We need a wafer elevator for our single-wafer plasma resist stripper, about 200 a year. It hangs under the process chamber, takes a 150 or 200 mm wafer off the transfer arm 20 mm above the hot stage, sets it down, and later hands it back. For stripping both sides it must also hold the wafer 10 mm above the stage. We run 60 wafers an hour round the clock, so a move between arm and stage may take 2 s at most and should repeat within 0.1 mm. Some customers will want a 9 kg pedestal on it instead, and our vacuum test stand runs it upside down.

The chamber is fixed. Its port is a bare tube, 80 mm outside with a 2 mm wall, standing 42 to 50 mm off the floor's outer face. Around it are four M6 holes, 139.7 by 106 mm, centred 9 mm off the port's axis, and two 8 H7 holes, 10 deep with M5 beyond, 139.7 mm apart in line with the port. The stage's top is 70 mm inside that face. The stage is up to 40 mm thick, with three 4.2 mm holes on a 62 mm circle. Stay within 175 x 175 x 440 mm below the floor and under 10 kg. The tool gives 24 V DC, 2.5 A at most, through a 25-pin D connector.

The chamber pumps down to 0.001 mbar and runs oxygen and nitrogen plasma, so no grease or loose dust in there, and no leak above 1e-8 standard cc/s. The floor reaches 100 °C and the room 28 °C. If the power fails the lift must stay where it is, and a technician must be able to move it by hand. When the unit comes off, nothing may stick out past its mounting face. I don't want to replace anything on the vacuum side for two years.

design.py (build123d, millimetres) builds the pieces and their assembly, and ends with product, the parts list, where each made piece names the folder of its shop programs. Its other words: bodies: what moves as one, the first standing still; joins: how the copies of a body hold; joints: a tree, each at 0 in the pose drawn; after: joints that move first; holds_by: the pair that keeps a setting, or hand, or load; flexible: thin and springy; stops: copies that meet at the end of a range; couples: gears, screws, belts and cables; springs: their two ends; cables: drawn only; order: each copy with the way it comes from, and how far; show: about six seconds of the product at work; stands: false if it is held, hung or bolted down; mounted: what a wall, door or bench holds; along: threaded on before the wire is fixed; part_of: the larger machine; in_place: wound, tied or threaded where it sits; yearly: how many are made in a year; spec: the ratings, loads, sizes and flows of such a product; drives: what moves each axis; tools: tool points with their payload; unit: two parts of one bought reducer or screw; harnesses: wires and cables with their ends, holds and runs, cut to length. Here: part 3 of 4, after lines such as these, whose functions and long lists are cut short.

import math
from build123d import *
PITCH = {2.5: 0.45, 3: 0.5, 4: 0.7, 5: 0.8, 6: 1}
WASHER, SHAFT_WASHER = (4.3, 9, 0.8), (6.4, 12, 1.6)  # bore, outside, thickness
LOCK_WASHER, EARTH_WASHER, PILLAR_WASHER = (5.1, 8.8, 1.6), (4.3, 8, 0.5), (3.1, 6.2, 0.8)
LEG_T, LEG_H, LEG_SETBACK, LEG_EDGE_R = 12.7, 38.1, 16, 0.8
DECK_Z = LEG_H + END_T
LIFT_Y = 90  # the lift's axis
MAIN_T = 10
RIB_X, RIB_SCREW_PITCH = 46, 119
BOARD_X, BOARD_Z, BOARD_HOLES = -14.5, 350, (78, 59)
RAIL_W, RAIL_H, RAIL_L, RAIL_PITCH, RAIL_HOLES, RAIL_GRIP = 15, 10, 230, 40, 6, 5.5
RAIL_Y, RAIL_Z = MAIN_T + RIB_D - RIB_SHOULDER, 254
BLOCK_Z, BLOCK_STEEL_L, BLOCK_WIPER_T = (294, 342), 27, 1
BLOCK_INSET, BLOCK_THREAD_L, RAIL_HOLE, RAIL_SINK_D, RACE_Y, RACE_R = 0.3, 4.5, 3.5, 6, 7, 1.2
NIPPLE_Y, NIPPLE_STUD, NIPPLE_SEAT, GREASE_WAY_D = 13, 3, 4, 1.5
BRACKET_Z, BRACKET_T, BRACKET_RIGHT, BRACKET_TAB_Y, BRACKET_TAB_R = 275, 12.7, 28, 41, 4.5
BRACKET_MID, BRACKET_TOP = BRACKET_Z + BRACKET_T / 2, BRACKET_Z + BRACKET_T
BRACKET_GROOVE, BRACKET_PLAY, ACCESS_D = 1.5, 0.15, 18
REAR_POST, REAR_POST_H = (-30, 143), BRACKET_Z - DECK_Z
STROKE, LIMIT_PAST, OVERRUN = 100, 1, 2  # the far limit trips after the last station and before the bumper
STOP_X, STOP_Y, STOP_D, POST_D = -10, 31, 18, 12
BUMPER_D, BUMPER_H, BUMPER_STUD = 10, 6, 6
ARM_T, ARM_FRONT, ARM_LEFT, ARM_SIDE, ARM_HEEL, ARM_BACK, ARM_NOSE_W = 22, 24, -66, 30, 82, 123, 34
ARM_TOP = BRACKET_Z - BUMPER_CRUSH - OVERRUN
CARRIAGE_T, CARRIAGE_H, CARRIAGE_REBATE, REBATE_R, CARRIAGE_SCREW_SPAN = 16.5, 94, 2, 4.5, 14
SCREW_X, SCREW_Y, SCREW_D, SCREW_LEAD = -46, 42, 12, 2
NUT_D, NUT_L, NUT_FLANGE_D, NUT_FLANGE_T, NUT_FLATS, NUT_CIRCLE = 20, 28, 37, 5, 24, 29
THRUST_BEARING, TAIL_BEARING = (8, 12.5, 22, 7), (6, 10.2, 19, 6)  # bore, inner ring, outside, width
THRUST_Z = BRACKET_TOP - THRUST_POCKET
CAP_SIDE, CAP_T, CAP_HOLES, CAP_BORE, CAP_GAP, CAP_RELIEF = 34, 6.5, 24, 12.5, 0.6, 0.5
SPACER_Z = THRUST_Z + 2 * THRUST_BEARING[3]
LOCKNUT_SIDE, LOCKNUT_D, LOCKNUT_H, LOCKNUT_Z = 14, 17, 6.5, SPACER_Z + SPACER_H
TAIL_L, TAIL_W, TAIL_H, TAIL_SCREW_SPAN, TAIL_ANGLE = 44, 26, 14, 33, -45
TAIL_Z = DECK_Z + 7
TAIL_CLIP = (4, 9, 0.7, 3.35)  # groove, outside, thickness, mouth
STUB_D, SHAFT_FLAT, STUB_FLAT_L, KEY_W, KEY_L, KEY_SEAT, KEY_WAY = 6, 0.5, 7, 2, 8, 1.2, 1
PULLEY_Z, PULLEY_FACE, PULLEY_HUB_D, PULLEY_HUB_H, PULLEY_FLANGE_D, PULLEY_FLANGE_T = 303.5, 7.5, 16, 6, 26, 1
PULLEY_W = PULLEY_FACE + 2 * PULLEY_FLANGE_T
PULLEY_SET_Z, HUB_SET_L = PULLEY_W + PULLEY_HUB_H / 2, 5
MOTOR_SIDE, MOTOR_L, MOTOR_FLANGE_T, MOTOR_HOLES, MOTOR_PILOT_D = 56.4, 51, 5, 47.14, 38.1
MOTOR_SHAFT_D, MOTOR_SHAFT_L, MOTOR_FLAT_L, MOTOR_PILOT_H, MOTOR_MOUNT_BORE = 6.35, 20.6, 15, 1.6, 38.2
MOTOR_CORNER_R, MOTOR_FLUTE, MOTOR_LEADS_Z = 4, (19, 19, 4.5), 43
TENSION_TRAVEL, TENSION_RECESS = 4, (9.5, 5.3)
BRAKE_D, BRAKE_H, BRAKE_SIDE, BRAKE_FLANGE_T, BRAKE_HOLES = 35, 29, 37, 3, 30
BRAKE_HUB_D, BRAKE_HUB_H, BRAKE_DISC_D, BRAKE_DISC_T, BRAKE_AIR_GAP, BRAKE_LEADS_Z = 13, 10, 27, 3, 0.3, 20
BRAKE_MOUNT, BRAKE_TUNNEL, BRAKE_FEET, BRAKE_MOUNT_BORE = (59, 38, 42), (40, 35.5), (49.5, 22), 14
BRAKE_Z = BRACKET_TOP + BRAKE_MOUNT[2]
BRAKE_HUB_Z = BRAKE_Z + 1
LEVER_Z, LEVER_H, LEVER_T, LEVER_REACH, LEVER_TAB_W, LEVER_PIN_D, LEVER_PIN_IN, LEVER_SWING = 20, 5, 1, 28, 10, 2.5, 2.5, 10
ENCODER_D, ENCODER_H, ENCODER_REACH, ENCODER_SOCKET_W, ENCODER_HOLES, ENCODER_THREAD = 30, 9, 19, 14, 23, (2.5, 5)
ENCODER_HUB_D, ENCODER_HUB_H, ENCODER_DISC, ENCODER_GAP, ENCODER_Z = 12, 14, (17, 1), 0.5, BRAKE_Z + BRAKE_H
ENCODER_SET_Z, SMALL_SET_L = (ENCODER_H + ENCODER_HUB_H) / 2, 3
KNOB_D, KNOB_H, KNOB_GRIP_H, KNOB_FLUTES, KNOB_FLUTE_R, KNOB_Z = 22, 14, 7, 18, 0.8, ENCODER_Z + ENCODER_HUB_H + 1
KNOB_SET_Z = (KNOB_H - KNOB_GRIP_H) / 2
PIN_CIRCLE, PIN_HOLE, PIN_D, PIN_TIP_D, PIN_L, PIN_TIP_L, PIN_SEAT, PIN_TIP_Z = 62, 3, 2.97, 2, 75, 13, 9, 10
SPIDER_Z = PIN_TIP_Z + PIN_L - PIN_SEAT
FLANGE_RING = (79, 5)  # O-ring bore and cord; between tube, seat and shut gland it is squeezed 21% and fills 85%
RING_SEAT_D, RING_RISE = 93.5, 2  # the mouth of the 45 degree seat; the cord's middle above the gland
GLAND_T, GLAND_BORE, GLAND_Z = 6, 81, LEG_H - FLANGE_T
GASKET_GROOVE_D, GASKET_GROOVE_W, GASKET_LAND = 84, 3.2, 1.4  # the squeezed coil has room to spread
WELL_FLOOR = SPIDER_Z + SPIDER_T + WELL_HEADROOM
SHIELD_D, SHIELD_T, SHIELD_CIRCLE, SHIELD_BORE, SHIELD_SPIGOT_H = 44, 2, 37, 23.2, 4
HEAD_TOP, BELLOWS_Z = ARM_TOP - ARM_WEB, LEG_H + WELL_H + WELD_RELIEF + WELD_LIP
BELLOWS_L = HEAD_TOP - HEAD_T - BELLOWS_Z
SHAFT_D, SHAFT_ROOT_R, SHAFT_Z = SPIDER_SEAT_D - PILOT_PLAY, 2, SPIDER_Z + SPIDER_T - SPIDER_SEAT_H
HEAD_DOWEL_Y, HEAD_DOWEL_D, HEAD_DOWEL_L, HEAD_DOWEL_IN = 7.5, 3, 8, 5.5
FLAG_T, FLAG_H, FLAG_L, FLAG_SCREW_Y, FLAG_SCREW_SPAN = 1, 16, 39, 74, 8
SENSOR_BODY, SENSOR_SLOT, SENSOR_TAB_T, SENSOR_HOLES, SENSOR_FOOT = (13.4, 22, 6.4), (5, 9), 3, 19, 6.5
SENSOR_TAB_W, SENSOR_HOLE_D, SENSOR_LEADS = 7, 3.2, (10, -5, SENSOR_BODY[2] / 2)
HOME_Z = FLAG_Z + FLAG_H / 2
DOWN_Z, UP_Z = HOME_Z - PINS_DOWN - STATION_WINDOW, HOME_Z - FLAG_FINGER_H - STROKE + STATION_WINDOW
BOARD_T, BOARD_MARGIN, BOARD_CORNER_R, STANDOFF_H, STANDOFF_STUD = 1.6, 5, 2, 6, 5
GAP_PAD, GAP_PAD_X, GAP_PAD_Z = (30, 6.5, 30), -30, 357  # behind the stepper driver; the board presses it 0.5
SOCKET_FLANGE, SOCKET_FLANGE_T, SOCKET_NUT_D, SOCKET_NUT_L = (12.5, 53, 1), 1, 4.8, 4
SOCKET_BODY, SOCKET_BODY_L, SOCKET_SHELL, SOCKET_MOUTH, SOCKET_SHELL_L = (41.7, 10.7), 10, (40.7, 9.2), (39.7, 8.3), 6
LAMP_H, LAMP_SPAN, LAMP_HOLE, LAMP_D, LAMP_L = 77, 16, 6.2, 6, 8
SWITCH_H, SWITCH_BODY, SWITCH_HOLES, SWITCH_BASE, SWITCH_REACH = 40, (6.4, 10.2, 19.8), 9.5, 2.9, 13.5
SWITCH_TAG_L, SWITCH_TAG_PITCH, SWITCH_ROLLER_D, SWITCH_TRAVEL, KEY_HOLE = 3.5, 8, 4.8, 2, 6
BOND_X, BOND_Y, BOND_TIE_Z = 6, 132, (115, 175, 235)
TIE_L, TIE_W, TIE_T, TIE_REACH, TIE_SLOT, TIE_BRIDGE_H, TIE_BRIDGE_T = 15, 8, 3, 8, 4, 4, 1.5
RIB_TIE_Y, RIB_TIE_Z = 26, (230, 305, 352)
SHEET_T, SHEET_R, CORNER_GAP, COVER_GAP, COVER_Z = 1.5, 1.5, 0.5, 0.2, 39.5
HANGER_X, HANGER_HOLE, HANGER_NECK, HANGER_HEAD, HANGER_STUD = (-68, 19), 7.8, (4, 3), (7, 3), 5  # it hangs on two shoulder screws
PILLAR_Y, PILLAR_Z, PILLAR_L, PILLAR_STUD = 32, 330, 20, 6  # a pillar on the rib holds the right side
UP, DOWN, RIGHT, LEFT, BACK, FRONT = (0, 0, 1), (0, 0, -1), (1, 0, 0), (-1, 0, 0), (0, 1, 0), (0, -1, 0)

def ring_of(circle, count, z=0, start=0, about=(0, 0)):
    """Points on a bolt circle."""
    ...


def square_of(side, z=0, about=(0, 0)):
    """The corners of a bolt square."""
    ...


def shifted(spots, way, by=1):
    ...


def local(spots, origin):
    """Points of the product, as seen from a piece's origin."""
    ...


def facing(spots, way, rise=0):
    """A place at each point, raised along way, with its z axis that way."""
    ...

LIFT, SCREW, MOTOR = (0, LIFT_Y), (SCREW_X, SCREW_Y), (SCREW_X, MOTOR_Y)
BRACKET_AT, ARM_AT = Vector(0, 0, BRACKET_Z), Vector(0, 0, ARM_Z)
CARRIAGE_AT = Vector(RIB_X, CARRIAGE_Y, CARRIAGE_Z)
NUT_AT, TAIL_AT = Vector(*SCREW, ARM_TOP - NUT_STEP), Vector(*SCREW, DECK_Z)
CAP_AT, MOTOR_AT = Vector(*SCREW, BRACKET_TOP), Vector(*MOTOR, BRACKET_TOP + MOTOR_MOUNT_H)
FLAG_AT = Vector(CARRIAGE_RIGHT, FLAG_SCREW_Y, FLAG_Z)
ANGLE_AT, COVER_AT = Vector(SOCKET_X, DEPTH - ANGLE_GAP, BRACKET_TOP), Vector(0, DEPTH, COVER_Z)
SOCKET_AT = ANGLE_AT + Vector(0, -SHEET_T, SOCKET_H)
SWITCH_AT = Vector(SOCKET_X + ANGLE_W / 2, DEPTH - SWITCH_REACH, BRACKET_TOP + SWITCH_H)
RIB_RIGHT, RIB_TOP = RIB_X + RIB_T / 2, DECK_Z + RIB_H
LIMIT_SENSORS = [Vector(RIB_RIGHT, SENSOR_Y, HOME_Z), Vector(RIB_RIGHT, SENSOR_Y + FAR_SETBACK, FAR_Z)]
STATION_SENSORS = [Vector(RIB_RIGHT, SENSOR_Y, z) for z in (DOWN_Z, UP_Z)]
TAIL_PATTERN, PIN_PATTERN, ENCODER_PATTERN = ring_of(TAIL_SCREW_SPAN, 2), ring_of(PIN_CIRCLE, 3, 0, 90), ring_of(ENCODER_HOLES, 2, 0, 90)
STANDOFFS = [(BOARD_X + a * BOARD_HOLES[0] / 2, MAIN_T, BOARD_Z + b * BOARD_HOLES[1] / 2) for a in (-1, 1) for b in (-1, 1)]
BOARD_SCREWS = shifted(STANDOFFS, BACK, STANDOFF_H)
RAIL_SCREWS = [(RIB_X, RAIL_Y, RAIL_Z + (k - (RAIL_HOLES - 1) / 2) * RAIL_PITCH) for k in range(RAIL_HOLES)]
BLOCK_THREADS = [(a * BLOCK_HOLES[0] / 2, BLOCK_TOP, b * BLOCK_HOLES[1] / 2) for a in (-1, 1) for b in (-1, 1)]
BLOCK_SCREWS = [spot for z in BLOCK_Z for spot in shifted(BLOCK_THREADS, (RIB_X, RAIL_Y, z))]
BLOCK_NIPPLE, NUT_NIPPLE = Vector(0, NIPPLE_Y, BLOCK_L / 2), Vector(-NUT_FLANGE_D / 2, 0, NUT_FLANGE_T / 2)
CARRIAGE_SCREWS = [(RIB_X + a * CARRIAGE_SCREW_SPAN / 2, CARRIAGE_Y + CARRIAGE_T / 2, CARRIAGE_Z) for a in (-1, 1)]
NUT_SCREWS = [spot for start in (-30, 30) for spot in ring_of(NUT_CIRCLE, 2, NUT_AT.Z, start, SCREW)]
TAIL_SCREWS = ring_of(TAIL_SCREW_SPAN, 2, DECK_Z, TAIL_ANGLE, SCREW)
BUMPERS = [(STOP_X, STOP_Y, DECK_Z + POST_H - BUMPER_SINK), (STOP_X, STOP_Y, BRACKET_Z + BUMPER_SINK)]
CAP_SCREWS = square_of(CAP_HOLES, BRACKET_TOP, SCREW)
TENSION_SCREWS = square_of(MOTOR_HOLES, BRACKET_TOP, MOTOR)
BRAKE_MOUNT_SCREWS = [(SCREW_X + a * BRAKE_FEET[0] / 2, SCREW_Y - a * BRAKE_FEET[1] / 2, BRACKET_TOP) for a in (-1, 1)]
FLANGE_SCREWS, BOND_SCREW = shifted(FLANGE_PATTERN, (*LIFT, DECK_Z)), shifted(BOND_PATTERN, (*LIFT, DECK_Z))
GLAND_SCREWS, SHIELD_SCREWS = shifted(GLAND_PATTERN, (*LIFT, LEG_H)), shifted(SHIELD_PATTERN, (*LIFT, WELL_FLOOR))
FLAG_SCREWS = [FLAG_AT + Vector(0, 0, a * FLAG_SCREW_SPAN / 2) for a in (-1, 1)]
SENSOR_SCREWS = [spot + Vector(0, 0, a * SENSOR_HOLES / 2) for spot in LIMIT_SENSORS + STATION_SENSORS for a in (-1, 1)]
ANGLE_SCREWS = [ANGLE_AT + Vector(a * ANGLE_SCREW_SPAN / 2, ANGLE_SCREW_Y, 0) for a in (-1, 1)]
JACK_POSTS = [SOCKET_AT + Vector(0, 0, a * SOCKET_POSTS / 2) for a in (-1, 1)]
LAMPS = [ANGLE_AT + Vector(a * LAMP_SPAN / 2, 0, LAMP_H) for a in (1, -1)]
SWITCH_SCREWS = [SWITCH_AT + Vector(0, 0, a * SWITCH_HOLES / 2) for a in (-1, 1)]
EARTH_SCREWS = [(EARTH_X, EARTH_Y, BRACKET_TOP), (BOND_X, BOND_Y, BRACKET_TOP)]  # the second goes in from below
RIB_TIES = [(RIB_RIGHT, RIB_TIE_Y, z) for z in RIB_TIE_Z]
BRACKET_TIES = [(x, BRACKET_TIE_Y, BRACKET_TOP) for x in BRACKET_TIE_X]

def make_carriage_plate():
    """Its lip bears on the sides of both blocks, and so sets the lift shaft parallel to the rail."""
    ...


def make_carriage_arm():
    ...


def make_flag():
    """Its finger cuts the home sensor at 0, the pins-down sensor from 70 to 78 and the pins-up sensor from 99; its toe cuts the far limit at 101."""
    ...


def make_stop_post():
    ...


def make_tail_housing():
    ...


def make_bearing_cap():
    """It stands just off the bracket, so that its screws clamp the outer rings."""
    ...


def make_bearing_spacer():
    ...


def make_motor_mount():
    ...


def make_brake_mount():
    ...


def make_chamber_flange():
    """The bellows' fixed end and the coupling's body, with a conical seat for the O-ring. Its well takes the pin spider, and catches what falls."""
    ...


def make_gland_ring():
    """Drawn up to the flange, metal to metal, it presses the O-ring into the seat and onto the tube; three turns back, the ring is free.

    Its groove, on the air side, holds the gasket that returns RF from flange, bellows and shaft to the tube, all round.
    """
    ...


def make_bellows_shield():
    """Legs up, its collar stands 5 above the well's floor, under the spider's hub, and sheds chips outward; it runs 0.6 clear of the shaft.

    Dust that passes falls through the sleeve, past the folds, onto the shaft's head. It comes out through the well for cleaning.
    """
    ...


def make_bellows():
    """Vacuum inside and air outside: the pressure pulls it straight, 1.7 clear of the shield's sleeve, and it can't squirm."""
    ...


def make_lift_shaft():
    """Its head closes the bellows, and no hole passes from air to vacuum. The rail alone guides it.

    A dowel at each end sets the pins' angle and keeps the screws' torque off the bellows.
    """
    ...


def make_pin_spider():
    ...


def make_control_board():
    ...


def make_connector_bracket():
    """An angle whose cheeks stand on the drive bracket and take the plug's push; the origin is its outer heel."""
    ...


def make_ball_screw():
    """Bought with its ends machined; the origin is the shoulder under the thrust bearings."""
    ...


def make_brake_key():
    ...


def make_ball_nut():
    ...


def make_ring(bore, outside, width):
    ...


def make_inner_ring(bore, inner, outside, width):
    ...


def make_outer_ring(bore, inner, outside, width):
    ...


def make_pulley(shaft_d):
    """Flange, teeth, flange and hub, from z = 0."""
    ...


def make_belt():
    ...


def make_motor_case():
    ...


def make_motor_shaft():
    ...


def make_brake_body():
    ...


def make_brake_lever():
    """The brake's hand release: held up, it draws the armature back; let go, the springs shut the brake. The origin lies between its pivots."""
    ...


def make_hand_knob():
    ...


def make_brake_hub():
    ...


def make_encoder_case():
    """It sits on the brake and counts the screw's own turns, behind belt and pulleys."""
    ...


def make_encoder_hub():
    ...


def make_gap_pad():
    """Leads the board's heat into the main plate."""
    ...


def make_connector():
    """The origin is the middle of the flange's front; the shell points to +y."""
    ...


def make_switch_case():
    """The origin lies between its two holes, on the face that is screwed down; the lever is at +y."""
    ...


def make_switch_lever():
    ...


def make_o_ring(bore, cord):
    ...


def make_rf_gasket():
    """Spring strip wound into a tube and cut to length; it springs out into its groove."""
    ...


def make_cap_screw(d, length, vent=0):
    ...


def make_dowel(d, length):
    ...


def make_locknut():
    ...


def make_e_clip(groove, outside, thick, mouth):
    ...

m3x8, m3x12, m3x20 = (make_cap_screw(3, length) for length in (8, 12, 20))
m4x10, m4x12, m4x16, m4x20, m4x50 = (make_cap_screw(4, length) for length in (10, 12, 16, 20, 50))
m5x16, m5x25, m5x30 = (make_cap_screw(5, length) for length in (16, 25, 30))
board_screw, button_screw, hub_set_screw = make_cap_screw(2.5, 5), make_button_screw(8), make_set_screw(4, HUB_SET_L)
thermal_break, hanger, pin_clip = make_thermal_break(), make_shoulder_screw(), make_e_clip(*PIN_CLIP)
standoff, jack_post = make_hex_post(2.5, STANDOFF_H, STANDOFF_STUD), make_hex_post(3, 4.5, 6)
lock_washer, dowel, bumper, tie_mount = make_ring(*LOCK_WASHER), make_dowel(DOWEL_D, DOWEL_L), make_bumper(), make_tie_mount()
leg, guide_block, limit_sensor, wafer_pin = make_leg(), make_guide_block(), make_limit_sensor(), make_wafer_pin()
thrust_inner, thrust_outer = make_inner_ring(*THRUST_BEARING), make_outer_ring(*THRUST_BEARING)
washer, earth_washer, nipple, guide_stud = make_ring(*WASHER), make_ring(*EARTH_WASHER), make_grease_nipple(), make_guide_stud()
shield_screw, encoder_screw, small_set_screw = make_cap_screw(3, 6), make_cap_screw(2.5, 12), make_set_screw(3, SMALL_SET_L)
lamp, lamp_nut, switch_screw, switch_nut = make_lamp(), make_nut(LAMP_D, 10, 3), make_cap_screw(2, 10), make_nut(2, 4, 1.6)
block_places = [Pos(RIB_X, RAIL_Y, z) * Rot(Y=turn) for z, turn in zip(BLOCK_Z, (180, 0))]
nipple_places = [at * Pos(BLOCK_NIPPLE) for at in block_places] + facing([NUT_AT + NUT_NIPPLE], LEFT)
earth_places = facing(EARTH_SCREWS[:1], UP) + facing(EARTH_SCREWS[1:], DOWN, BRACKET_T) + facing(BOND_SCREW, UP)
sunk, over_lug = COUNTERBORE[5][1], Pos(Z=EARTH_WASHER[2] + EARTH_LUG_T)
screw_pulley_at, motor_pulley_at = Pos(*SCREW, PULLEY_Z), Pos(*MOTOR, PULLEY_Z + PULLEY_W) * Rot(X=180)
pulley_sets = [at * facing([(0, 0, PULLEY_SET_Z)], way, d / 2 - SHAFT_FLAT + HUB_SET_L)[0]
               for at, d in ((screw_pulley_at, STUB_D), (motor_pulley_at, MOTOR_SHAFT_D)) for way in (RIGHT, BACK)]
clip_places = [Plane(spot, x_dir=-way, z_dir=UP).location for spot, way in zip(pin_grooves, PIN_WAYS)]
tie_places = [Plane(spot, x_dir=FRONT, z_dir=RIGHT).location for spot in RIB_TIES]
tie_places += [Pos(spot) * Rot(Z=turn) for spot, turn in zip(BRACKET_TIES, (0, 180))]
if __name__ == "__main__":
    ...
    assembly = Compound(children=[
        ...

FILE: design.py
        *[at * m3x12 for at in facing(RAIL_SCREWS, BACK, RAIL_GRIP)],  # Rail screw
        *[at * guide_block for at in block_places],  # Guide block
        *[at * nipple for at in nipple_places],  # Grease nipple
        Pos(CARRIAGE_AT) * make_carriage_plate(),  # Carriage plate-1
        *[at * m3x20 for at in facing(BLOCK_SCREWS, BACK, CARRIAGE_T)],  # Block screw
        Pos(ARM_AT) * make_carriage_arm(),  # Carriage arm-1
        *[at * m5x25 for at in facing(CARRIAGE_SCREWS, DOWN, ARM_T - CARRIAGE_REBATE - sunk)],  # Carriage screw
        Pos(FLAG_AT) * make_flag(),  # Flag-1
        *[at * m3x8 for at in facing(FLAG_SCREWS, RIGHT, FLAG_T)],  # Flag screw
        Pos(STOP_X, STOP_Y, DECK_Z) * make_stop_post(),  # Stop post-1
        *[at * bumper for at in facing(BUMPERS[:1], UP) + facing(BUMPERS[1:], DOWN)],  # Bumper

        Pos(*SCREW, THRUST_Z) * make_ball_screw(),  # Ball screw-1
        Pos(NUT_AT) * make_ball_nut(),  # Ball nut-1
        *[at * m4x12 for at in facing(NUT_SCREWS, UP, NUT_FLANGE_T)],  # Nut flange screw
        Pos(TAIL_AT) * Rot(Z=TAIL_ANGLE) * make_tail_housing(),  # Tail housing-1
        *[at * m4x20 for at in facing(TAIL_SCREWS, UP, TAIL_H)],  # Tail housing screw
        Pos(*SCREW, TAIL_Z) * make_inner_ring(*TAIL_BEARING),  # Tail bearing inner ring-1
        Pos(*SCREW, TAIL_Z) * make_outer_ring(*TAIL_BEARING),  # Tail bearing outer ring-1
        Pos(*SCREW, TAIL_Z - TAIL_CLIP[2]) * make_e_clip(*TAIL_CLIP),  # Tail clip-1
        *[Pos(*SCREW, THRUST_Z + k * THRUST_BEARING[3]) * thrust_inner for k in range(2)],  # Thrust bearing inner ring
        *[Pos(*SCREW, THRUST_Z + k * THRUST_BEARING[3]) * thrust_outer for k in range(2)],  # Thrust bearing outer ring
        Pos(CAP_AT) * Pos(Z=CAP_GAP) * make_bearing_cap(),  # Bearing cap-1
        *[at * m3x12 for at in facing(CAP_SCREWS, UP, CAP_GAP + CAP_T)],  # Bearing cap screw
        Pos(*SCREW, SPACER_Z) * make_bearing_spacer(),  # Bearing spacer-1
        Pos(*SCREW, LOCKNUT_Z) * make_locknut(),  # Locknut-1
        *[at * small_set_screw for at in facing([(*SCREW, LOCKNUT_Z + LOCKNUT_H / 2)], RIGHT, LOCKNUT_SIDE / 2)],  # Locknut set screw

        screw_pulley_at * make_pulley(STUB_D),  # Screw pulley-1
        motor_pulley_at * make_pulley(MOTOR_SHAFT_D),  # Motor pulley-1
        *[at * hub_set_screw for at in pulley_sets],  # Pulley set screw
        Pos(*SCREW, PULLEY_Z + PULLEY_W / 2) * make_belt(),  # Belt-1
        Pos(*MOTOR, BRACKET_TOP) * make_motor_mount(),  # Motor mount-1
        *[at * washer for at in facing(TENSION_SCREWS, DOWN, BRACKET_T - TENSION_RECESS[1])],  # Tension washer
        *[at * m4x16 for at in facing(TENSION_SCREWS, DOWN, BRACKET_T - TENSION_RECESS[1] + WASHER[2])],  # Tension screw
        Pos(MOTOR_AT) * make_motor_case(),  # Motor case-1
        Pos(MOTOR_AT) * make_motor_shaft(),  # Motor shaft-1
        *[at * m4x12 for at in facing(square_of(MOTOR_HOLES, MOTOR_AT.Z, MOTOR), UP, MOTOR_FLANGE_T)],  # Motor screw
        Pos(CAP_AT) * make_brake_mount(),  # Brake mount-1
        *[at * m4x50 for at in facing(BRAKE_MOUNT_SCREWS, UP, BRAKE_MOUNT[2])],  # Brake mount screw
        Pos(*SCREW, BRAKE_Z) * make_brake_body(),  # Brake body-1
        Pos(*SCREW, BRAKE_HUB_Z) * make_brake_hub(),  # Brake hub-1
        Pos(*SCREW, BRAKE_Z + LEVER_Z) * make_brake_lever(),  # Brake lever-1
        Pos(SCREW_X + STUB_D / 2, SCREW_Y, BRAKE_HUB_Z + BRAKE_HUB_H / 2) * make_brake_key(),  # Brake key-1
        *[at * m3x8 for at in facing(square_of(BRAKE_HOLES, BRAKE_Z, SCREW), UP, BRAKE_FLANGE_T)],  # Brake screw
        Pos(*SCREW, ENCODER_Z) * make_encoder_case(),  # Encoder case-1
        Pos(*SCREW, ENCODER_Z) * make_encoder_hub(),  # Encoder hub-1
        *[at * encoder_screw for at in facing(shifted(ENCODER_PATTERN, (*SCREW, ENCODER_Z)), UP, ENCODER_H)],  # Encoder screw
        *[at * small_set_screw for at in facing([(*SCREW, ENCODER_Z + ENCODER_SET_Z)], RIGHT, STUB_D / 2 - SHAFT_FLAT + SMALL_SET_L)],  # Encoder set screw
        Pos(*SCREW, KNOB_Z) * make_hand_knob(),  # Hand knob-1
        *[at * hub_set_screw for at in facing([(*SCREW, KNOB_Z + KNOB_SET_Z)], RIGHT, STUB_D / 2 - SHAFT_FLAT + HUB_SET_L)],  # Knob set screw

        Pos(*LIFT, LEG_H) * make_chamber_flange(),  # Chamber flange-1
        Pos(*LIFT, GLAND_Z + RING_RISE) * make_o_ring(*FLANGE_RING),  # Flange O-ring-1
        Pos(*LIFT, GLAND_Z) * make_gland_ring(),  # Gland ring-1
        Pos(*LIFT, GLAND_Z - GLAND_T + GASKET_LAND + GASKET_GROOVE_W / 2) * make_rf_gasket(),  # RF gasket-1
        *[at * m4x12 for at in facing(GLAND_SCREWS, UP)],  # Gland screw
        *[at * washer for at in facing(FLANGE_SCREWS, UP)],  # Chamber flange washer
        *[at * m4x20 for at in facing(FLANGE_SCREWS, UP, WASHER[2])],  # Chamber flange screw
        Pos(*LIFT, BELLOWS_Z) * make_bellows(),  # Bellows-1
        Pos(*LIFT, WELL_FLOOR) * make_bellows_shield(),  # Bellows shield-1
        *[at * shield_screw for at in facing(SHIELD_SCREWS, DOWN, SHIELD_T)],  # Shield screw
        Pos(*LIFT, SHAFT_Z) * make_lift_shaft(),  # Lift shaft-1
        Pos(*LIFT, ARM_TOP) * make_ring(*SHAFT_WASHER),  # Shaft washer-1
        Pos(*LIFT, ARM_TOP + SHAFT_WASHER[2]) * make_cap_screw(6, 20),  # Shaft screw-1
        Pos(0, LIFT_Y + HEAD_DOWEL_Y, SHAFT_Z + HEAD_DOWEL_IN - HEAD_DOWEL_L) * make_dowel(HEAD_DOWEL_D, HEAD_DOWEL_L),  # Head dowel-1
        Pos(*LIFT, SPIDER_Z) * make_pin_spider(),  # Pin spider-1
        Pos(*LIFT, SPIDER_Z + sunk) * Rot(X=180) * make_cap_screw(5, 16, vent=1.2),  # Vented screw-1
        *[at * wafer_pin for at in facing(shifted(PIN_PATTERN, (*LIFT, SPIDER_Z + PIN_SEAT)), DOWN)],  # Wafer pin
        *[at * pin_clip for at in clip_places],  # Pin clip

        *[Pos(spot) * limit_sensor for spot in LIMIT_SENSORS],  # Limit sensor
        *[Pos(spot) * limit_sensor for spot in STATION_SENSORS],  # Station sensor
        *[at * m3x8 for at in facing(SENSOR_SCREWS, RIGHT, SENSOR_TAB_T)],  # Sensor screw
        *[at * standoff for at in facing(STANDOFFS, BACK)],  # Standoff
        Pos(GAP_PAD_X, MAIN_T, GAP_PAD_Z) * make_gap_pad(),  # Gap pad-1
        Plane((BOARD_X, MAIN_T + STANDOFF_H, BOARD_Z), x_dir=LEFT, z_dir=BACK).location * make_control_board(),  # Control board-1
        *[at * board_screw for at in facing(BOARD_SCREWS, BACK, BOARD_T)],  # Board screw
        Pos(ANGLE_AT) * make_connector_bracket(),  # Connector bracket-1
        *[at * m4x10 for at in facing(ANGLE_SCREWS, UP, SHEET_T)],  # Connector bracket screw
        Pos(SOCKET_AT) * make_connector(),  # Connector-1
        *[at * jack_post for at in facing(JACK_POSTS, BACK, SHEET_T)],  # Jack post
        facing(LAMPS, BACK)[0] * lamp,  # Ready lamp-1
        facing(LAMPS, BACK)[1] * lamp,  # Fault lamp-1
        *[at * lamp_nut for at in facing(LAMPS, FRONT, SHEET_T)],  # Bezel nut
        Pos(SWITCH_AT) * make_switch_case(),  # Cover switch-1
        Pos(SWITCH_AT) * make_switch_lever(),  # Cover switch lever-1
        *[at * switch_screw for at in facing(SWITCH_SCREWS, LEFT, SHEET_T)],  # Switch screw
        *[at * switch_nut for at in facing(SWITCH_SCREWS, RIGHT, SWITCH_BODY[0])],  # Switch nut
        *[at * earth_washer for at in earth_places],  # Earth washer
        *[at * over_lug * m4x10 for at in earth_places[:2]],  # Earth screw
        earth_places[2] * over_lug * m4x20,  # Bond screw-1
        *[at * tie_mount for at in tie_places],  # Tie mount
        *[at * Pos(Z=TIE_T) * m3x8 for at in tie_places],  # Tie mount screw
    ])


def copies(name, *numbers):
    """copies("Leg", 2) names both legs; copies("Dowel", 3, 4) the third to the fourth."""
    first, last = numbers if len(numbers) == 2 else (1, *numbers)
    return [f"{name}-{k}" for k in range(first, last + 1)]


def made(material, finish, *names):
    return {name: {"folder": name.lower().replace(" ", "_"), "material": material, "finish": finish} for name in names}


def stainless(standard, *names):
    return {name: {"bought": standard, "material": "stainless steel 304", "finish": "stainless steel"} for name in names}


def unit(name, material, finish, grams, threads=()):
    return {"bought": name, "material": material, "finish": finish, "grams": grams, **({"threads": list(threads)} if threads else {})}

def thread(d, start, way, length, male=False, pitch=None):
    return {"male": male, "d": d, "pitch": pitch or PITCH[d], "from": list(start), "to": list(Vector(start) + Vector(way) * length)}


def hub_threads(shaft_d, z, *ways):
    return [thread(4, Vector(0, 0, z) + Vector(way) * shaft_d / 2, way, (PULLEY_HUB_D - shaft_d) / 2) for way in ways]


def put(what, way, travel):
    return {"put": [what] if isinstance(what, str) else what, "from": way, "travel": travel}


def header(ref):
    return {"board": "Control board-1", "ref": ref}


def rib_tie(k):
    return {"tie": f"Tie mount-{k}", "at": [RIB_RIGHT + TIE_BRIDGE_H + 2, RIB_TIE_Y - TIE_REACH, RIB_TIE_Z[k - 1]], "along": UP}


def bracket_tie(k, way, bundle_d):
    at = Vector(BRACKET_TIES[k]) + Vector(way) * TIE_REACH + Vector(UP) * (TIE_BRIDGE_H + bundle_d / 2)
    return {"tie": f"Tie mount-{len(RIB_TIES) + 1 + k}", "at": at, "along": FRONT}


def lamp_leads(copy, spot):
    return {"on": copy, "by": "lead", "at": spot + Vector(FRONT) * LAMP_L, "out": FRONT, "row": RIGHT, "pitch": 2}


def twisted_pairs(start, end, firsts, **colours):
    """A twisted pair for each RS-422 line, on neighbouring pins; firsts are the first pins at the start and at the end."""
    return [{"kind": "2x0.14 twisted pair", "d": 2, "from": start, "to": end,
             "cores": [[f"{net}_{'PN'[n]}", *[str(first + 2 * k + n) for first in firsts], core, 0.03] for n, core in enumerate((colour, "white"))]}
            for k, (net, colour) in enumerate(colours.items())]


def sensor_leads(copy, spot):
    return {"on": copy, "by": "lead", "at": spot + Vector(SENSOR_LEADS), "out": UP, "row": RIGHT, "pitch": 1.2}


def past_sensor(z, off):
    """Between a sensor and the main plate, so far off the rib."""
    return [RIB_RIGHT + off, MAIN_T + 5, z]


def lug(copy, spot, way, out):
    return {"on": copy, "by": "ring M4", "at": Vector(spot) + Vector(way) * EARTH_WASHER[2], "out": out, "row": way}


def pin_to_pin(start, end, size, cores, first=1):
    """Wires from (net, colour, amps), pin by pin; first is the first pin at the start."""
    return [[net, f"{start}.{first + k}", f"{end}.{1 + k}", f"{size} {colour}", amps] for k, (net, colour, amps) in enumerate(cores)]


GUIDE = "miniature linear guide size 15, rail 230 with two blocks and wipers, cleanroom grease"
BALL_SCREW = "ball screw 12x2 C5 with preloaded flanged nut and wipers, ends machined"
THRUST = "angular contact ball bearing 708 8x22x7, matched back to back"
STEPPER = "stepper motor NEMA 23, 51 long, 1 N m at 2.8 A, 2.2 mH, 24 V 20 W"
ENCODER = "through-bore kit encoder, 500 lines with index, bore 6, 5 V 0.25 W"
BRAKE = "power-off spring brake 0.24 N m with hand release and encoder holes, 24 V 5 W, bore 6"
PULLEY = "timing pulley 24-3M-6, two flanges, bore"
COVER_SWITCH = "subminiature microswitch with roller lever, 30 V 3 A"
STEEL = "bearing steel 100Cr6"
LAMP_THREAD = [thread(LAMP_D, (0, 0, 0), DOWN, LAMP_L, male=True, pitch=0.5)]

product = {
    "name": "Process chamber wafer elevator",
    "yearly": 200,
    "part_of": "plasma process chamber",
    "stands": False,
    "mounted": copies("Leg", 2),
    "pieces": {
        **made("aluminium 6061-T6", "#cbc9c3 anodised aluminium", "End plate", "Leg", "Main plate"),
        **made("aluminium 6061-T6", "anodised aluminium", "Rib", "Drive bracket", "Carriage plate", "Carriage arm", "Rear post",
               "Stop post", "Tail housing", "Bearing cap", "Motor mount", "Brake mount"),
        **made("aluminium 6061-T6", "#6b6a62 anodised aluminium", "Pin spider", "Bellows shield"),
        **made("aluminium 5052-H32", "dark grey paint", "Cover"),
        **made("aluminium 5052-H32", "aluminium", "Connector bracket"),
        **made("stainless steel 304", "stainless steel", "Flag"),
        **made("stainless steel 303", "stainless steel", "Bearing spacer", "Guide stud"),
        **made("stainless steel 304L", "stainless steel", "Chamber flange", "Gland ring", "Lift shaft"),
        **made("stainless steel 17-4PH", "stainless steel", "Bellows"),
        **made("G10 laminate", "#b9c4a0 plastic", "Thermal break"),
        **made("ceramic Al2O3", "white ceramic", "Wafer pin"),
        **made("FR4", "green plastic", "Control board"),
        "Guide rail": unit(GUIDE, STEEL, "steel", 244),
        "Guide block": unit(GUIDE, STEEL, "steel", 59,
                            [*[thread(3, spot, FRONT, BLOCK_THREAD_L) for spot in BLOCK_THREADS], thread(3, BLOCK_NIPPLE, DOWN, NIPPLE_SEAT)]),
        "Ball screw": unit(BALL_SCREW, STEEL, "steel", 200, [thread(8, (0, 0, PULLEY_Z - THRUST_Z), DOWN, 13, male=True, pitch=1)]),
        "Ball nut": unit(BALL_SCREW, STEEL, "steel", 60, [thread(3, NUT_NIPPLE, RIGHT, NIPPLE_SEAT)]),
        "Grease nipple": unit("grease nipple M3", "stainless steel 303", "stainless steel", 0.4, [thread(3, (0, 0, 0), DOWN, NIPPLE_STUD, male=True)]),
        "Thrust bearing inner ring": unit(THRUST, STEEL, "steel", 4),
        "Thrust bearing outer ring": unit(THRUST, STEEL, "steel", 8),
        "Tail bearing inner ring": {"bought": "BEARING 626"},
        "Tail bearing outer ring": {"bought": "BEARING 626"},
        "Tail clip": {"bought": "DIN6799 4"},
        "Locknut": unit("precision bearing locknut M8x1, 14 square, ground face", "steel C45", "blackened steel", 7,
                        [thread(8, (0, 0, 0), UP, LOCKNUT_H, pitch=1), thread(3, (LOCKNUT_SIDE / 2, 0, LOCKNUT_H / 2), LEFT, 3)]),
        "Screw pulley": unit(f"{PULLEY} {STUB_D}", "aluminium 6061-T6", "aluminium", 11, hub_threads(STUB_D, PULLEY_SET_Z, RIGHT, BACK)),
        "Motor pulley": unit(f"{PULLEY} {MOTOR_SHAFT_D}", "aluminium 6061-T6", "aluminium", 11, hub_threads(MOTOR_SHAFT_D, PULLEY_SET_Z, RIGHT, BACK)),
        "Hand knob": unit("fluted knob 22, bore 6", "aluminium 6061-T6", "#303236 anodised aluminium", 9, hub_threads(STUB_D, KNOB_SET_Z, RIGHT)),
        "Belt": unit("timing belt 192-3M-6, corded urethane", "rubber PU", "black rubber", 3),
        "Motor case": unit(STEPPER, "steel", "black paint", 645),
        "Motor shaft": unit(STEPPER, "steel", "steel", 18),
        "Brake body": unit(BRAKE, "steel", "zinc steel", 160,
                           [thread(ENCODER_THREAD[0], spot, DOWN, ENCODER_THREAD[1]) for spot in shifted(ENCODER_PATTERN, UP, BRAKE_H)]),
        "Brake hub": unit(BRAKE, "steel", "steel", 8),
        "Brake lever": unit(BRAKE, "steel", "zinc steel", 6),
        "Encoder case": unit(ENCODER, "PBT-GF30", "black plastic", 11),
        "Encoder hub": unit(ENCODER, "aluminium 6061-T6", "aluminium", 4, [thread(3, (STUB_D / 2, 0, ENCODER_SET_Z), RIGHT, (ENCODER_HUB_D - STUB_D) / 2)]),
        "Brake key": unit("parallel key DIN 6885 A 2x2x8", "steel C45", "steel", 0.25),
        "Bumper": unit("urethane bumper 10x6, 90 Shore A, with M4 socket stud", "rubber PU", "#c89030 plastic", 1.5,
                       [thread(4, (0, 0, 0), DOWN, BUMPER_STUD, male=True)]),
        "Flange O-ring": {"bought": "ORING 79x5", "material": "rubber FKM"},
        "RF gasket": {**unit("spiral strip RF gasket 2.5, low force, 255 long", "stainless spring steel 301", "stainless steel", 1.5), "flexible": True},
        "Gap pad": unit("soft thermal gap pad 30x30x6.5, 3 W/mK, self-adhesive", "silicone", "grey rubber", 16),
        "Limit sensor": unit("slotted photo sensor, slot 5, 5 V 0.1 W, with leads", "PBT-GF30", "black plastic", 3),
        "Station sensor": unit("slotted photo sensor, slot 5, on when dark, 5 V 0.1 W, with leads", "PBT-GF30", "black plastic", 3),
        "Connector": unit("D-sub 25 panel plug, crimp contacts, M3 clinch nuts", "steel", "nickel", 10,
                          [thread(3, spot, FRONT, SOCKET_NUT_L) for spot in local(JACK_POSTS, SOCKET_AT)]),
        "Jack post": unit("D-sub jack post M3x6", "stainless steel 303", "stainless steel", 0.9, [thread(3, (0, 0, 0), DOWN, 6, male=True)]),
        "Ready lamp": unit("panel indicator for a 6 hole, green LED 2 V 3 mA, with leads", "PC", "green plastic", 1, LAMP_THREAD),
        "Fault lamp": unit("panel indicator for a 6 hole, red LED 2 V 3 mA, with leads", "PC", "red plastic", 1, LAMP_THREAD),
        "Cover switch": unit(COVER_SWITCH, "PBT-GF30", "black plastic", 1.6),
        "Cover switch lever": unit(COVER_SWITCH, "stainless steel 304", "stainless steel", 0.3),
        "Cover pillar": unit("hexagon spacer M3x20, male and female", "stainless steel 303", "stainless steel", 3,
                             [thread(3, (0, 0, 0), DOWN, PILLAR_STUD, male=True), thread(3, (0, 0, PILLAR_L), DOWN, 10)]),
        "Standoff": unit("hexagon spacer M2.5x6, male and female", "stainless steel 303", "blackened steel", 1,
                         [thread(2.5, (0, 0, 0), DOWN, STANDOFF_STUD, male=True), thread(2.5, (0, 0, STANDOFF_H), DOWN, STANDOFF_H - 1)]),
        "Tie mount": unit("screw-down cable tie mount M3", "PA6", "white plastic", 0.4),
        "Lock washer": unit("spring lock washer DIN 7980 M5", "stainless steel 304", "stainless steel", 0.5),
        "Pillar washer": unit("spring lock washer DIN 127 M3", "stainless steel 304", "stainless steel", 0.1),
        "Earth washer": unit("serrated lock washer DIN 6798 A M4", "stainless steel 304", "stainless steel", 0.1),
        "Cover hanger": unit("shoulder screw 4x3, M3", "stainless steel 303", "stainless steel", 1.4, [thread(3, (0, 0, 0), DOWN, HANGER_STUD, male=True)]),
        "Vented screw": unit("vented socket cap screw M5x16", "stainless steel 316", "stainless steel", 4, [thread(5, (0, 0, 0), DOWN, 16, male=True)]),
        "Face screw": {"bought": "ISO4762 M5x16", "finish": "#8a7c64 steel"},
        **stainless("ISO2338 4x12", "Dowel"),
        **stainless("ISO2338 3x8", "Head dowel"),
        **stainless("DIN6799 2.3", "Pin clip"),
        **stainless("ISO7089 M4", "Tension washer", "Chamber flange washer"),
        **stainless("ISO7089 M6", "Shaft washer"),
        **stainless("ISO4035 M6x0.5", "Bezel nut"),
        **stainless("ISO4032 M2", "Switch nut"),
        **stainless("ISO4762 M2x10", "Switch screw"),
        **stainless("ISO4762 M2.5x5", "Board screw"),
        **stainless("ISO4762 M2.5x12", "Encoder screw"),
        **stainless("ISO4762 M3x6", "Shield screw"),
        **stainless("ISO4762 M3x8", "Flag screw", "Brake screw", "Sensor screw", "Tie mount screw"),
        **stainless("ISO4762 M3x12", "Rail screw", "Bearing cap screw"),
        **stainless("ISO4762 M3x20", "Block screw"),
        **stainless("ISO4762 M4x10", "Connector bracket screw", "Earth screw"),
        **stainless("ISO4762 M4x12", "Nut flange screw", "Motor screw", "Gland screw"),
        **stainless("ISO4762 M4x16", "Tension screw"),
        **stainless("ISO4762 M4x20", "Tail housing screw", "Chamber flange screw", "Bond screw"),
        **stainless("ISO4762 M4x50", "Brake mount screw"),
        **stainless("ISO4762 M5x16", "Sunk screw"),
        **stainless("ISO4762 M5x25", "End plate screw", "Cross screw", "Rear post screw", "Carriage screw"),
        **stainless("ISO4762 M5x30", "Leg screw"),
        **stainless("ISO4762 M6x20", "Shaft screw"),
        **stainless("ISO7380 M3x8", "Cover screw"),
        **stainless("ISO4026 M4x5", "Pulley set screw", "Knob set screw"),
        **stainless("ISO4026 M3x3", "Locknut set screw", "Encoder set screw"),
    },
    "bodies": {
        "frame": ["End plate-1"],
        "carriage": ["Carriage plate-1", "Carriage arm-1", "Ball nut-1", "Flag-1", "Lift shaft-1", "Shaft washer-1", "Shaft screw-1", "Dowel-7",
                     "Head dowel-1", "Pin spider-1", "Vented screw-1", *copies("Guide block", 2), *copies("Block screw", 8),
                     *copies("Carriage screw", 2), *copies("Flag screw", 2), *copies("Nut flange screw", 4),
                     *copies("Wafer pin", 3), *copies("Pin clip", 3), *copies("Grease nipple", 3)],
        "screw": ["Ball screw-1", "Tail bearing inner ring-1", "Tail clip-1", *copies("Thrust bearing inner ring", 2), "Bearing spacer-1",
                  "Locknut-1", "Locknut set screw-1", "Screw pulley-1", *copies("Pulley set screw", 2), "Brake hub-1", "Brake key-1",
                  "Encoder hub-1", "Encoder set screw-1", "Hand knob-1", "Knob set screw-1"],
        "rotor": ["Motor shaft-1", "Motor pulley-1", *copies("Pulley set screw", 3, 4)],
        "lever": ["Brake lever-1"],
    },
    "joins": [
        *[[dowel, "Main plate-1", "press"] for dowel in copies("Dowel", 4)],
        *[[dowel, "Drive bracket-1", "press"] for dowel in copies("Dowel", 5, 6)],
        ["Dowel-7", "Carriage arm-1", "press"],
        ["Head dowel-1", "Lift shaft-1", "press"],
        ["Gap pad-1", "Main plate-1", "glue"],  # by its adhesive face
        ["Bellows-1", "Chamber flange-1", "weld"],
    ],
    "joints": [
        {"name": "lift", "type": "slide", "on": "frame", "moves": "carriage", "at": [RIB_X, RAIL_Y + RAIL_H / 2, sum(BLOCK_Z) / 2],
         "axis": DOWN, "range": [-OVERRUN, STROKE + OVERRUN]},
        {"name": "screw", "type": "hinge", "on": "frame", "moves": "screw", "at": [*SCREW, THRUST_Z], "axis": UP},
        {"name": "motor", "type": "hinge", "on": "frame", "moves": "rotor", "at": MOTOR_AT, "axis": UP},
        {"name": "brake release", "type": "hinge", "on": "frame", "moves": "lever", "at": [*SCREW, BRAKE_Z + LEVER_Z], "axis": BACK,
         "range": [0, LEVER_SWING], "holds_by": ["Brake lever-1", "Brake body-1"]},  # the brake's own springs bring it back
    ],
    "stops": [
        {"joint": "lift", "at": STROKE + OVERRUN, "between": ["Carriage arm-1", "Bumper-1"]},
        {"joint": "lift", "at": -OVERRUN, "between": ["Carriage arm-1", "Bumper-2"]},
        {"joint": "brake release", "at": LEVER_SWING, "between": ["Brake lever-1", "Brake body-1"]},
    ],
    "couples": [
        {"follows": "screw", "drive": "lift", "ratio": 360 / SCREW_LEAD, "between": ["Ball screw-1", "Ball nut-1"], "unit": True},
        {"follows": "motor", "drive": "screw", "ratio": 1, "between": ["Motor pulley-1", "Screw pulley-1"], "belt": "Belt-1"},
    ],
    # 2 mm a motor turn at 85% efficiency. At 0.75 A the motor gives 0.27 N m, which is 700 N at a stall. At 750 rpm it needs 23 V for
    # that current, 20 of them back-EMF, and keeps 0.2 N m after its losses: 530 N, with 16 W at the shaft.
    # Unpowered, 260 N turns the screw back with 0.08 N m, a third of what the brake holds.
    "drives": [{"joint": "lift", "by": ["Motor case-1", "Motor shaft-1"], "rated": 530, "peak": 700, "speed": 25, "brake": True}],
    "tools": [{"on": "Lift shaft-1", "at": [*LIFT, SHAFT_Z], "payload_kg": 9}],  # for a pedestal in the spider's place; the pins carry a wafer of 28 g
    "springs": [{"copy": "Bellows-1", "from": ["frame", [*LIFT, BELLOWS_Z]], "to": ["carriage", [*LIFT, BELLOWS_Z + BELLOWS_L]]}],
    # Supply: 24 V DC, 2.5 A at most, from the tool through Connector-1 and the Tool harness to the board's fuse; 5 V, 0.35 A, made on the board.
    # Motor, 0.75 A a phase: the board's relay, soft start and stepper driver, Motor harness. Brake, 0.2 A: the board's switch and clamp, Brake harness.
    # Encoder, limit and station sensors, 5 V: Encoder and Limits harnesses, and on through the Tool harness to the tool's controller.
    # PINS_DOWN and PINS_UP are low only with the carriage at that station, and free the transfer arm and the slit valve; a broken wire reads
    # as not there. The count is zeroed on the edge of PINS_DOWN, with the pins in the stage; HOME serves only for taking the unit off.
    # The encoder is on the screw: if belt or pulley lets go, count and steps part, and at 0.1 the controller drops RELEASE and the brake shuts.
    # Earth: the RF gasket joins the vacuum cartridge to the chamber's tube; the welded bellows, 0.13 ohm, joins shaft and carriage to the flange.
    # The Bond harness joins flange and end plate to the drive bracket, so that no voltage stands across the balls of nut, guide and bearings.
    # Interlock, 24 V, 0.25 A: the tool's stop button and transfer arm give ILK, which passes the cover switch (Panel harness) and feeds
    # the relay's coil and the brake. With the loop open the motor has no power and the brake is shut; a driver fault or a dead motor
    # supply shuts the brake too. MONITOR reads the relay's contact back: if it stays high 10 s after the loop opens, the contact has welded.
    # Ready and fault lamps, 3 mA each: Panel harness.
    "harnesses": [
        {"name": "Tool", "after": "Earth screw-1",
         "ends": {"tool": {"on": "Connector bracket-1", "drawn": "Connector-1", "by": "D-sub 25", "at": SOCKET_AT + Vector(FRONT) * SOCKET_BODY_L, "out": FRONT},
                  "board": header("J1"),
                  "earth": lug("Earth screw-1", EARTH_SCREWS[0], UP, BACK)},
         "holds": {"tie": bracket_tie(0, RIGHT, 8.3)},
         "runs": [["tool", 80, "tie", 60, "board"], ["tool", 68, "earth"]],
         "wires": [*pin_to_pin("tool", "board", "AWG24", [
             ("+24V", "red", 1.25), ("+24V", "red", 1.25), ("GND", "black", 1.25), ("GND", "black", 1.25),
             ("HOME", "pink", 0.01), ("FAR", "grey", 0.01), ("ILK", "orange", 0.25), ("MONITOR", "white", 0.01),
             ("ENABLE", "violet", 0.01), ("RELEASE", "brown", 0.01), ("PINS_DOWN", "blue", 0.01), ("PINS_UP", "yellow", 0.01)]),
             ["PE", "tool.13", "earth.1", "AWG20 green-yellow"]],
         "cables": twisted_pairs("tool", "board", (14, 13), STEP="grey", DIR="pink", A="yellow", B="blue", Z="green", READY="violet")},
        {"name": "Bond", "after": "Earth screw-1",
         "ends": {"flange": lug("Bond screw-1", BOND_SCREW[0], UP, RIGHT), "bracket": lug("Earth screw-2", (BOND_X, BOND_Y, BRACKET_Z), DOWN, LEFT)},
         "holds": {f"tie {k}": {"tie": "Rear post-1", "at": [REAR_POST[0] + POST_D / 2 + 1.8, REAR_POST[1], z], "along": UP} for k, z in enumerate(BOND_TIE_Z, 1)},
         "runs": [["flange", 90, "tie 1", 62, "tie 2", 62, "tie 3", 50, "bracket"]],
         "wires": [["PE", "flange.1", "bracket.1", "2.5 mm2 green-yellow"]]},
        {"name": "Panel", "after": "Earth screw-1",
         "ends": {"board": header("J6"), "ready": lamp_leads("Ready lamp-1", LAMPS[0]), "fault": lamp_leads("Fault lamp-1", LAMPS[1]),
                  "switch": {"on": "Cover switch-1", "by": "solder", "out": FRONT, "row": UP, "pitch": SWITCH_TAG_PITCH,
                             "at": SWITCH_AT + Vector(SWITCH_BODY[0] / 2, -SWITCH_BASE - SWITCH_TAG_L, -SWITCH_TAG_PITCH / 2)}},
         "holds": {"tie": bracket_tie(1, LEFT, 3), "fork": {"at": SOCKET_AT + Vector(12, -48, 0), "along": UP}},
         "runs": [["board", 85, "tie"], {"via": ["tie", 50, "fork"], "cover": "spiral"}, ["fork", 33, "switch"],
                  {"via": ["fork", 65, "ready"], "cover": "twisted"}, {"via": ["fork", 70, "fault"], "cover": "twisted"}],
         "wires": [*pin_to_pin("board", "switch", "AWG26", [("ILK_FUSED", "orange", 0.25), ("GUARDED", "yellow", 0.25)]),
                   *pin_to_pin("board", "ready", "AWG26", [("READY_LED", "green", 0.003), ("GND", "black", 0.003)], first=3),
                   *pin_to_pin("board", "fault", "AWG26", [("FAULT_LED", "red", 0.003), ("FAULT", "white", 0.003)], first=5)]},
        {"name": "Motor", "after": "Earth screw-1",
         "ends": {"board": header("J2"),
                  "motor": {"on": "Motor case-1", "by": "lead", "at": MOTOR_AT + Vector(MOTOR_SIDE / 2, 0, MOTOR_LEADS_Z), "out": RIGHT, "row": BACK, "pitch": 1.8}},
         "runs": [{"via": ["board", 95, "motor"], "cover": "twisted"}],
         "wires": pin_to_pin("board", "motor", "AWG22", [("MOT_A1", "black", 0.75), ("MOT_A2", "green", 0.75), ("MOT_B2", "blue", 0.75), ("MOT_B1", "red", 0.75)])},
        {"name": "Brake", "after": "Earth screw-1",
         "ends": {"board": header("J3"),
                  "brake": {"on": "Brake body-1", "by": "lead", "at": Vector(*SCREW, BRAKE_Z + BRAKE_LEADS_Z) + ring_of(BRAKE_D, 1, 0, 45)[0],
                            "out": ring_of(2, 1, 0, 45)[0], "row": UP, "pitch": 1.6}},
         "runs": [{"via": ["board", 60, "brake"], "cover": "twisted"}],
         "wires": pin_to_pin("board", "brake", "AWG24", [("GUARDED", "red", 0.21), ("BRAKE", "black", 0.21)])},
        {"name": "Encoder", "after": "Earth screw-1",
         "ends": {"board": header("J4"),
                  "encoder": {"on": "Encoder case-1", "by": "JST GH 5", "at": [SCREW_X + ENCODER_REACH, SCREW_Y, ENCODER_Z + ENCODER_H / 2], "out": RIGHT, "row": BACK}},
         "runs": [{"via": ["board", 45, "encoder"], "cover": "twisted"}],
         "wires": pin_to_pin("board", "encoder", "AWG26", [("GND", "black", 0.05), ("ENC_Z", "green", 0.01), ("ENC_A", "yellow", 0.01),
                                                           ("+5V", "red", 0.05), ("ENC_B", "blue", 0.01)])},
        {"name": "Limits", "after": "Earth screw-1",
         "ends": {"board": header("J5"), "home": sensor_leads("Limit sensor-1", LIMIT_SENSORS[0]), "far": sensor_leads("Limit sensor-2", LIMIT_SENSORS[1]),
                  "down": sensor_leads("Station sensor-1", STATION_SENSORS[0]), "up": sensor_leads("Station sensor-2", STATION_SENSORS[1])},
         "holds": {f"tie {k}": rib_tie(k) for k in (1, 2, 3)},
         "runs": [["far", 105, past_sensor(UP_Z, 5), past_sensor(DOWN_Z, 5), "tie 1", 80, past_sensor(HOME_Z, 6), "tie 2", 48, "tie 3", 100,
                   [RIB_X, RIB_TIE_Y, RIB_TOP + 8], [BRACKET_RIGHT - 6, SCREW_Y, RIB_TOP - 4], "board"],
                  ["up", 75, past_sensor(DOWN_Z, 10), "tie 1"], ["down", 40, "tie 1"], ["home", 37, "tie 2"]],
         "wires": [wire for k, (end, net) in enumerate((("home", "HOME"), ("far", "FAR"), ("down", "PINS_DOWN"), ("up", "PINS_UP")))
                   for wire in pin_to_pin("board", end, "AWG26", [("+5V", "brown", 0.02), (net, "black", 0.01), ("GND", "blue", 0.02)], first=1 + 3 * k)]},
    ],
    # The rail is the datum. Tail housing and ball nut find their line as the screw is turned by hand, and are tightened with the carriage run down.
    # Once the brake is on, its lever and the knob move the lift with the cover off or the power lost.
    # Before the cover goes on, the unit is stood on a gauge with two guide studs and a bush for the shaft: the arm is shifted until the shaft is
    # within 0.03 of the bush, and carriage screws, nut flange and legs are tightened there. After a refit a pin's tip is within 0.35 of its place,
    # its lean included, and the stage's hole leaves 0.6 round the shank and 1.1 round the tip.
    # On the chamber: with the gland slack the unit slides up the studs against 30 N; the legs are bolted, the gland is drawn up from the deck,
    # and the pins are wound into the stage by hand.
    # In air, thread locker goes on all set screws, on the screws that ride with the carriage, on those of motor and brake, and on the switch's nuts.
    "order": [
        {"put": ["End plate-1"]},
        put(copies("Thermal break", 4), DOWN, 20),
        put(copies("Leg", 2), DOWN, 20),
        put(copies("Leg screw", 4), UP, 35),
        {"group": "column", "steps": [
            {"put": ["Main plate-1"]},
            put(copies("Dowel", 2), BACK, 15),
            put(copies("Dowel", 3, 4), DOWN, 15),
            put("Rib-1", BACK, 20),
            put(copies("Face screw", 3), FRONT, 25),
            put("Guide rail-1", BACK, 20),
            put(copies("Rail screw", 6), BACK, 30),
            put(copies("Guide block", 2), UP, 110),
            put("Grease nipple-1", DOWN, 10),
            put("Grease nipple-2", UP, 10),
        ]},
        put("@column", UP, 20),
        put(copies("Lock washer", 2), DOWN, 45),
        put(copies("End plate screw", 2), DOWN, 45),
        put("Stop post-1", UP, 20),
        put(copies("Sunk screw", 2), DOWN, 45),
        put("Bumper-1", UP, 15),
        put("Tail housing-1", UP, 20),
        put(copies("Tail housing screw", 2), UP, 25),
        {"group": "carriage", "steps": [
            {"put": ["Carriage arm-1"]},
            put("Dowel-7", DOWN, 25),
            put("Carriage plate-1", UP, 10),
            put(copies("Carriage screw", 2), DOWN, 35),
            put("Flag-1", RIGHT, 10),
            put(copies("Flag screw", 2), RIGHT, 15),
        ]},
        put("@carriage", BACK, 130),
        put(copies("Block screw", 8), BACK, 25),
        {"group": "ball screw", "steps": [
            {"put": ["Ball screw-1", "Ball nut-1"]},
            put(["Tail bearing inner ring-1", "Tail bearing outer ring-1"], DOWN, 15),
            put("Tail clip-1", LEFT, 10),
            put("Grease nipple-3", LEFT, 10),
        ]},
        put("@ball screw", UP, 220),
        put(copies("Nut flange screw", 4), UP, 20),
        put("Rear post-1", BACK, 20),
        put("Sunk screw-3", DOWN, 45),
        {"group": "bracket", "steps": [
            {"put": ["Drive bracket-1"]},
            put(copies("Dowel", 5, 6), UP, 15),
            put("Bumper-2", DOWN, 15),
            put("Motor mount-1", UP, 15),
            put(copies("Tension washer", 4), DOWN, 10),
            put(copies("Tension screw", 4), DOWN, 25),
        ]},
        {"put": ["@bracket"], "path": [[0, BRACKET_GROOVE + 0.5, 0], [0, 0, 145]]},
        put(copies("Face screw", 4, 5), FRONT, 25),
        put("Cross screw-1", RIGHT, 35),
        put("Rear post screw-1", UP, 30),
        put(["Thrust bearing inner ring-1", "Thrust bearing outer ring-1"], UP, 120),
        put(["Thrust bearing inner ring-2", "Thrust bearing outer ring-2"], UP, 120),
        put("Bearing cap-1", UP, 110),
        put(copies("Bearing cap screw", 4), UP, 20),
        put("Bearing spacer-1", UP, 105),
        put("Locknut-1", UP, 100),
        put("Locknut set screw-1", RIGHT, 8),
        put(copies("Standoff", 4), BACK, 8),
        put("Gap pad-1", BACK, 8),
        {"put": ["Control board-1"], "path": [[0, 2.5, 0], [0, 0, 85]]},
        {"put": copies("Board screw", 4), "path": [[0, 15, 0], [0, 0, 85]]},  # later a key reaches the left ones through the brake mount, and with the knob off
        put("Screw pulley-1", UP, 95),
        put("Pulley set screw-1", RIGHT, 10),
        put("Pulley set screw-2", BACK, 10),
        {"group": "motor", "steps": [
            {"put": ["Motor case-1", "Motor shaft-1"]},
            put("Motor pulley-1", DOWN, 20),
            put("Pulley set screw-3", RIGHT, 10),
            put("Pulley set screw-4", FRONT, 10),
        ]},
        put("@motor", UP, 30),
        {"put": ["Belt-1"], "in_place": "wound"},  # it is endless; the motor pulley drops into its slack loop
        put(copies("Motor screw", 4), UP, 60),
        put("Brake mount-1", UP, 125),
        put(copies("Brake mount screw", 2), UP, 55),
        put("Brake key-1", RIGHT, 10),
        put(["Brake body-1", "Brake hub-1", "Brake lever-1"], UP, 70),
        put(["Brake screw-1", "Brake screw-4"], UP, 40),
        {"put": copies("Brake screw", 2, 3), "path": [[0, 0, 10], [-20, 0, 0]]},
        put(["Encoder case-1", "Encoder hub-1"], UP, 40),
        put(copies("Encoder screw", 2), UP, 30),
        put("Encoder set screw-1", RIGHT, 8),
        put("Hand knob-1", UP, 20),
        put("Knob set screw-1", RIGHT, 10),
        # The vacuum cartridge is welded in a jig that lines the head's slot up with the flange's holes, and is leak-tested.
        # It goes in and out through the end plate, with the drive in place.
        {"group": "shaft", "steps": [
            {"put": ["Lift shaft-1"]},
            put("Head dowel-1", DOWN, 10),
        ]},
        {"group": "cartridge", "steps": [
            {"put": ["Chamber flange-1"]},
            put("Bellows-1", UP, 20),
            put("@shaft", UP, 180),
            put("Bellows shield-1", DOWN, 125),
            put(copies("Shield screw", 3), DOWN, 75),
            put("Flange O-ring-1", DOWN, 15),
            put("Gland ring-1", DOWN, 15),
            put(copies("Gland screw", 4), UP, 20),
            put("RF gasket-1", DOWN, 15),
        ]},
        put("@cartridge", DOWN, 240),
        *[{"put": [f"Chamber flange {piece}-{k}" for k in numbers], "path": [[0, 0, 70], [side * 120, 70, 0]]}
          for piece in ("washer", "screw") for side, numbers in ((1, (1, 2, 4)), (-1, (3,)))],
        put("Shaft washer-1", UP, 25),
        put("Shaft screw-1", UP, 45),
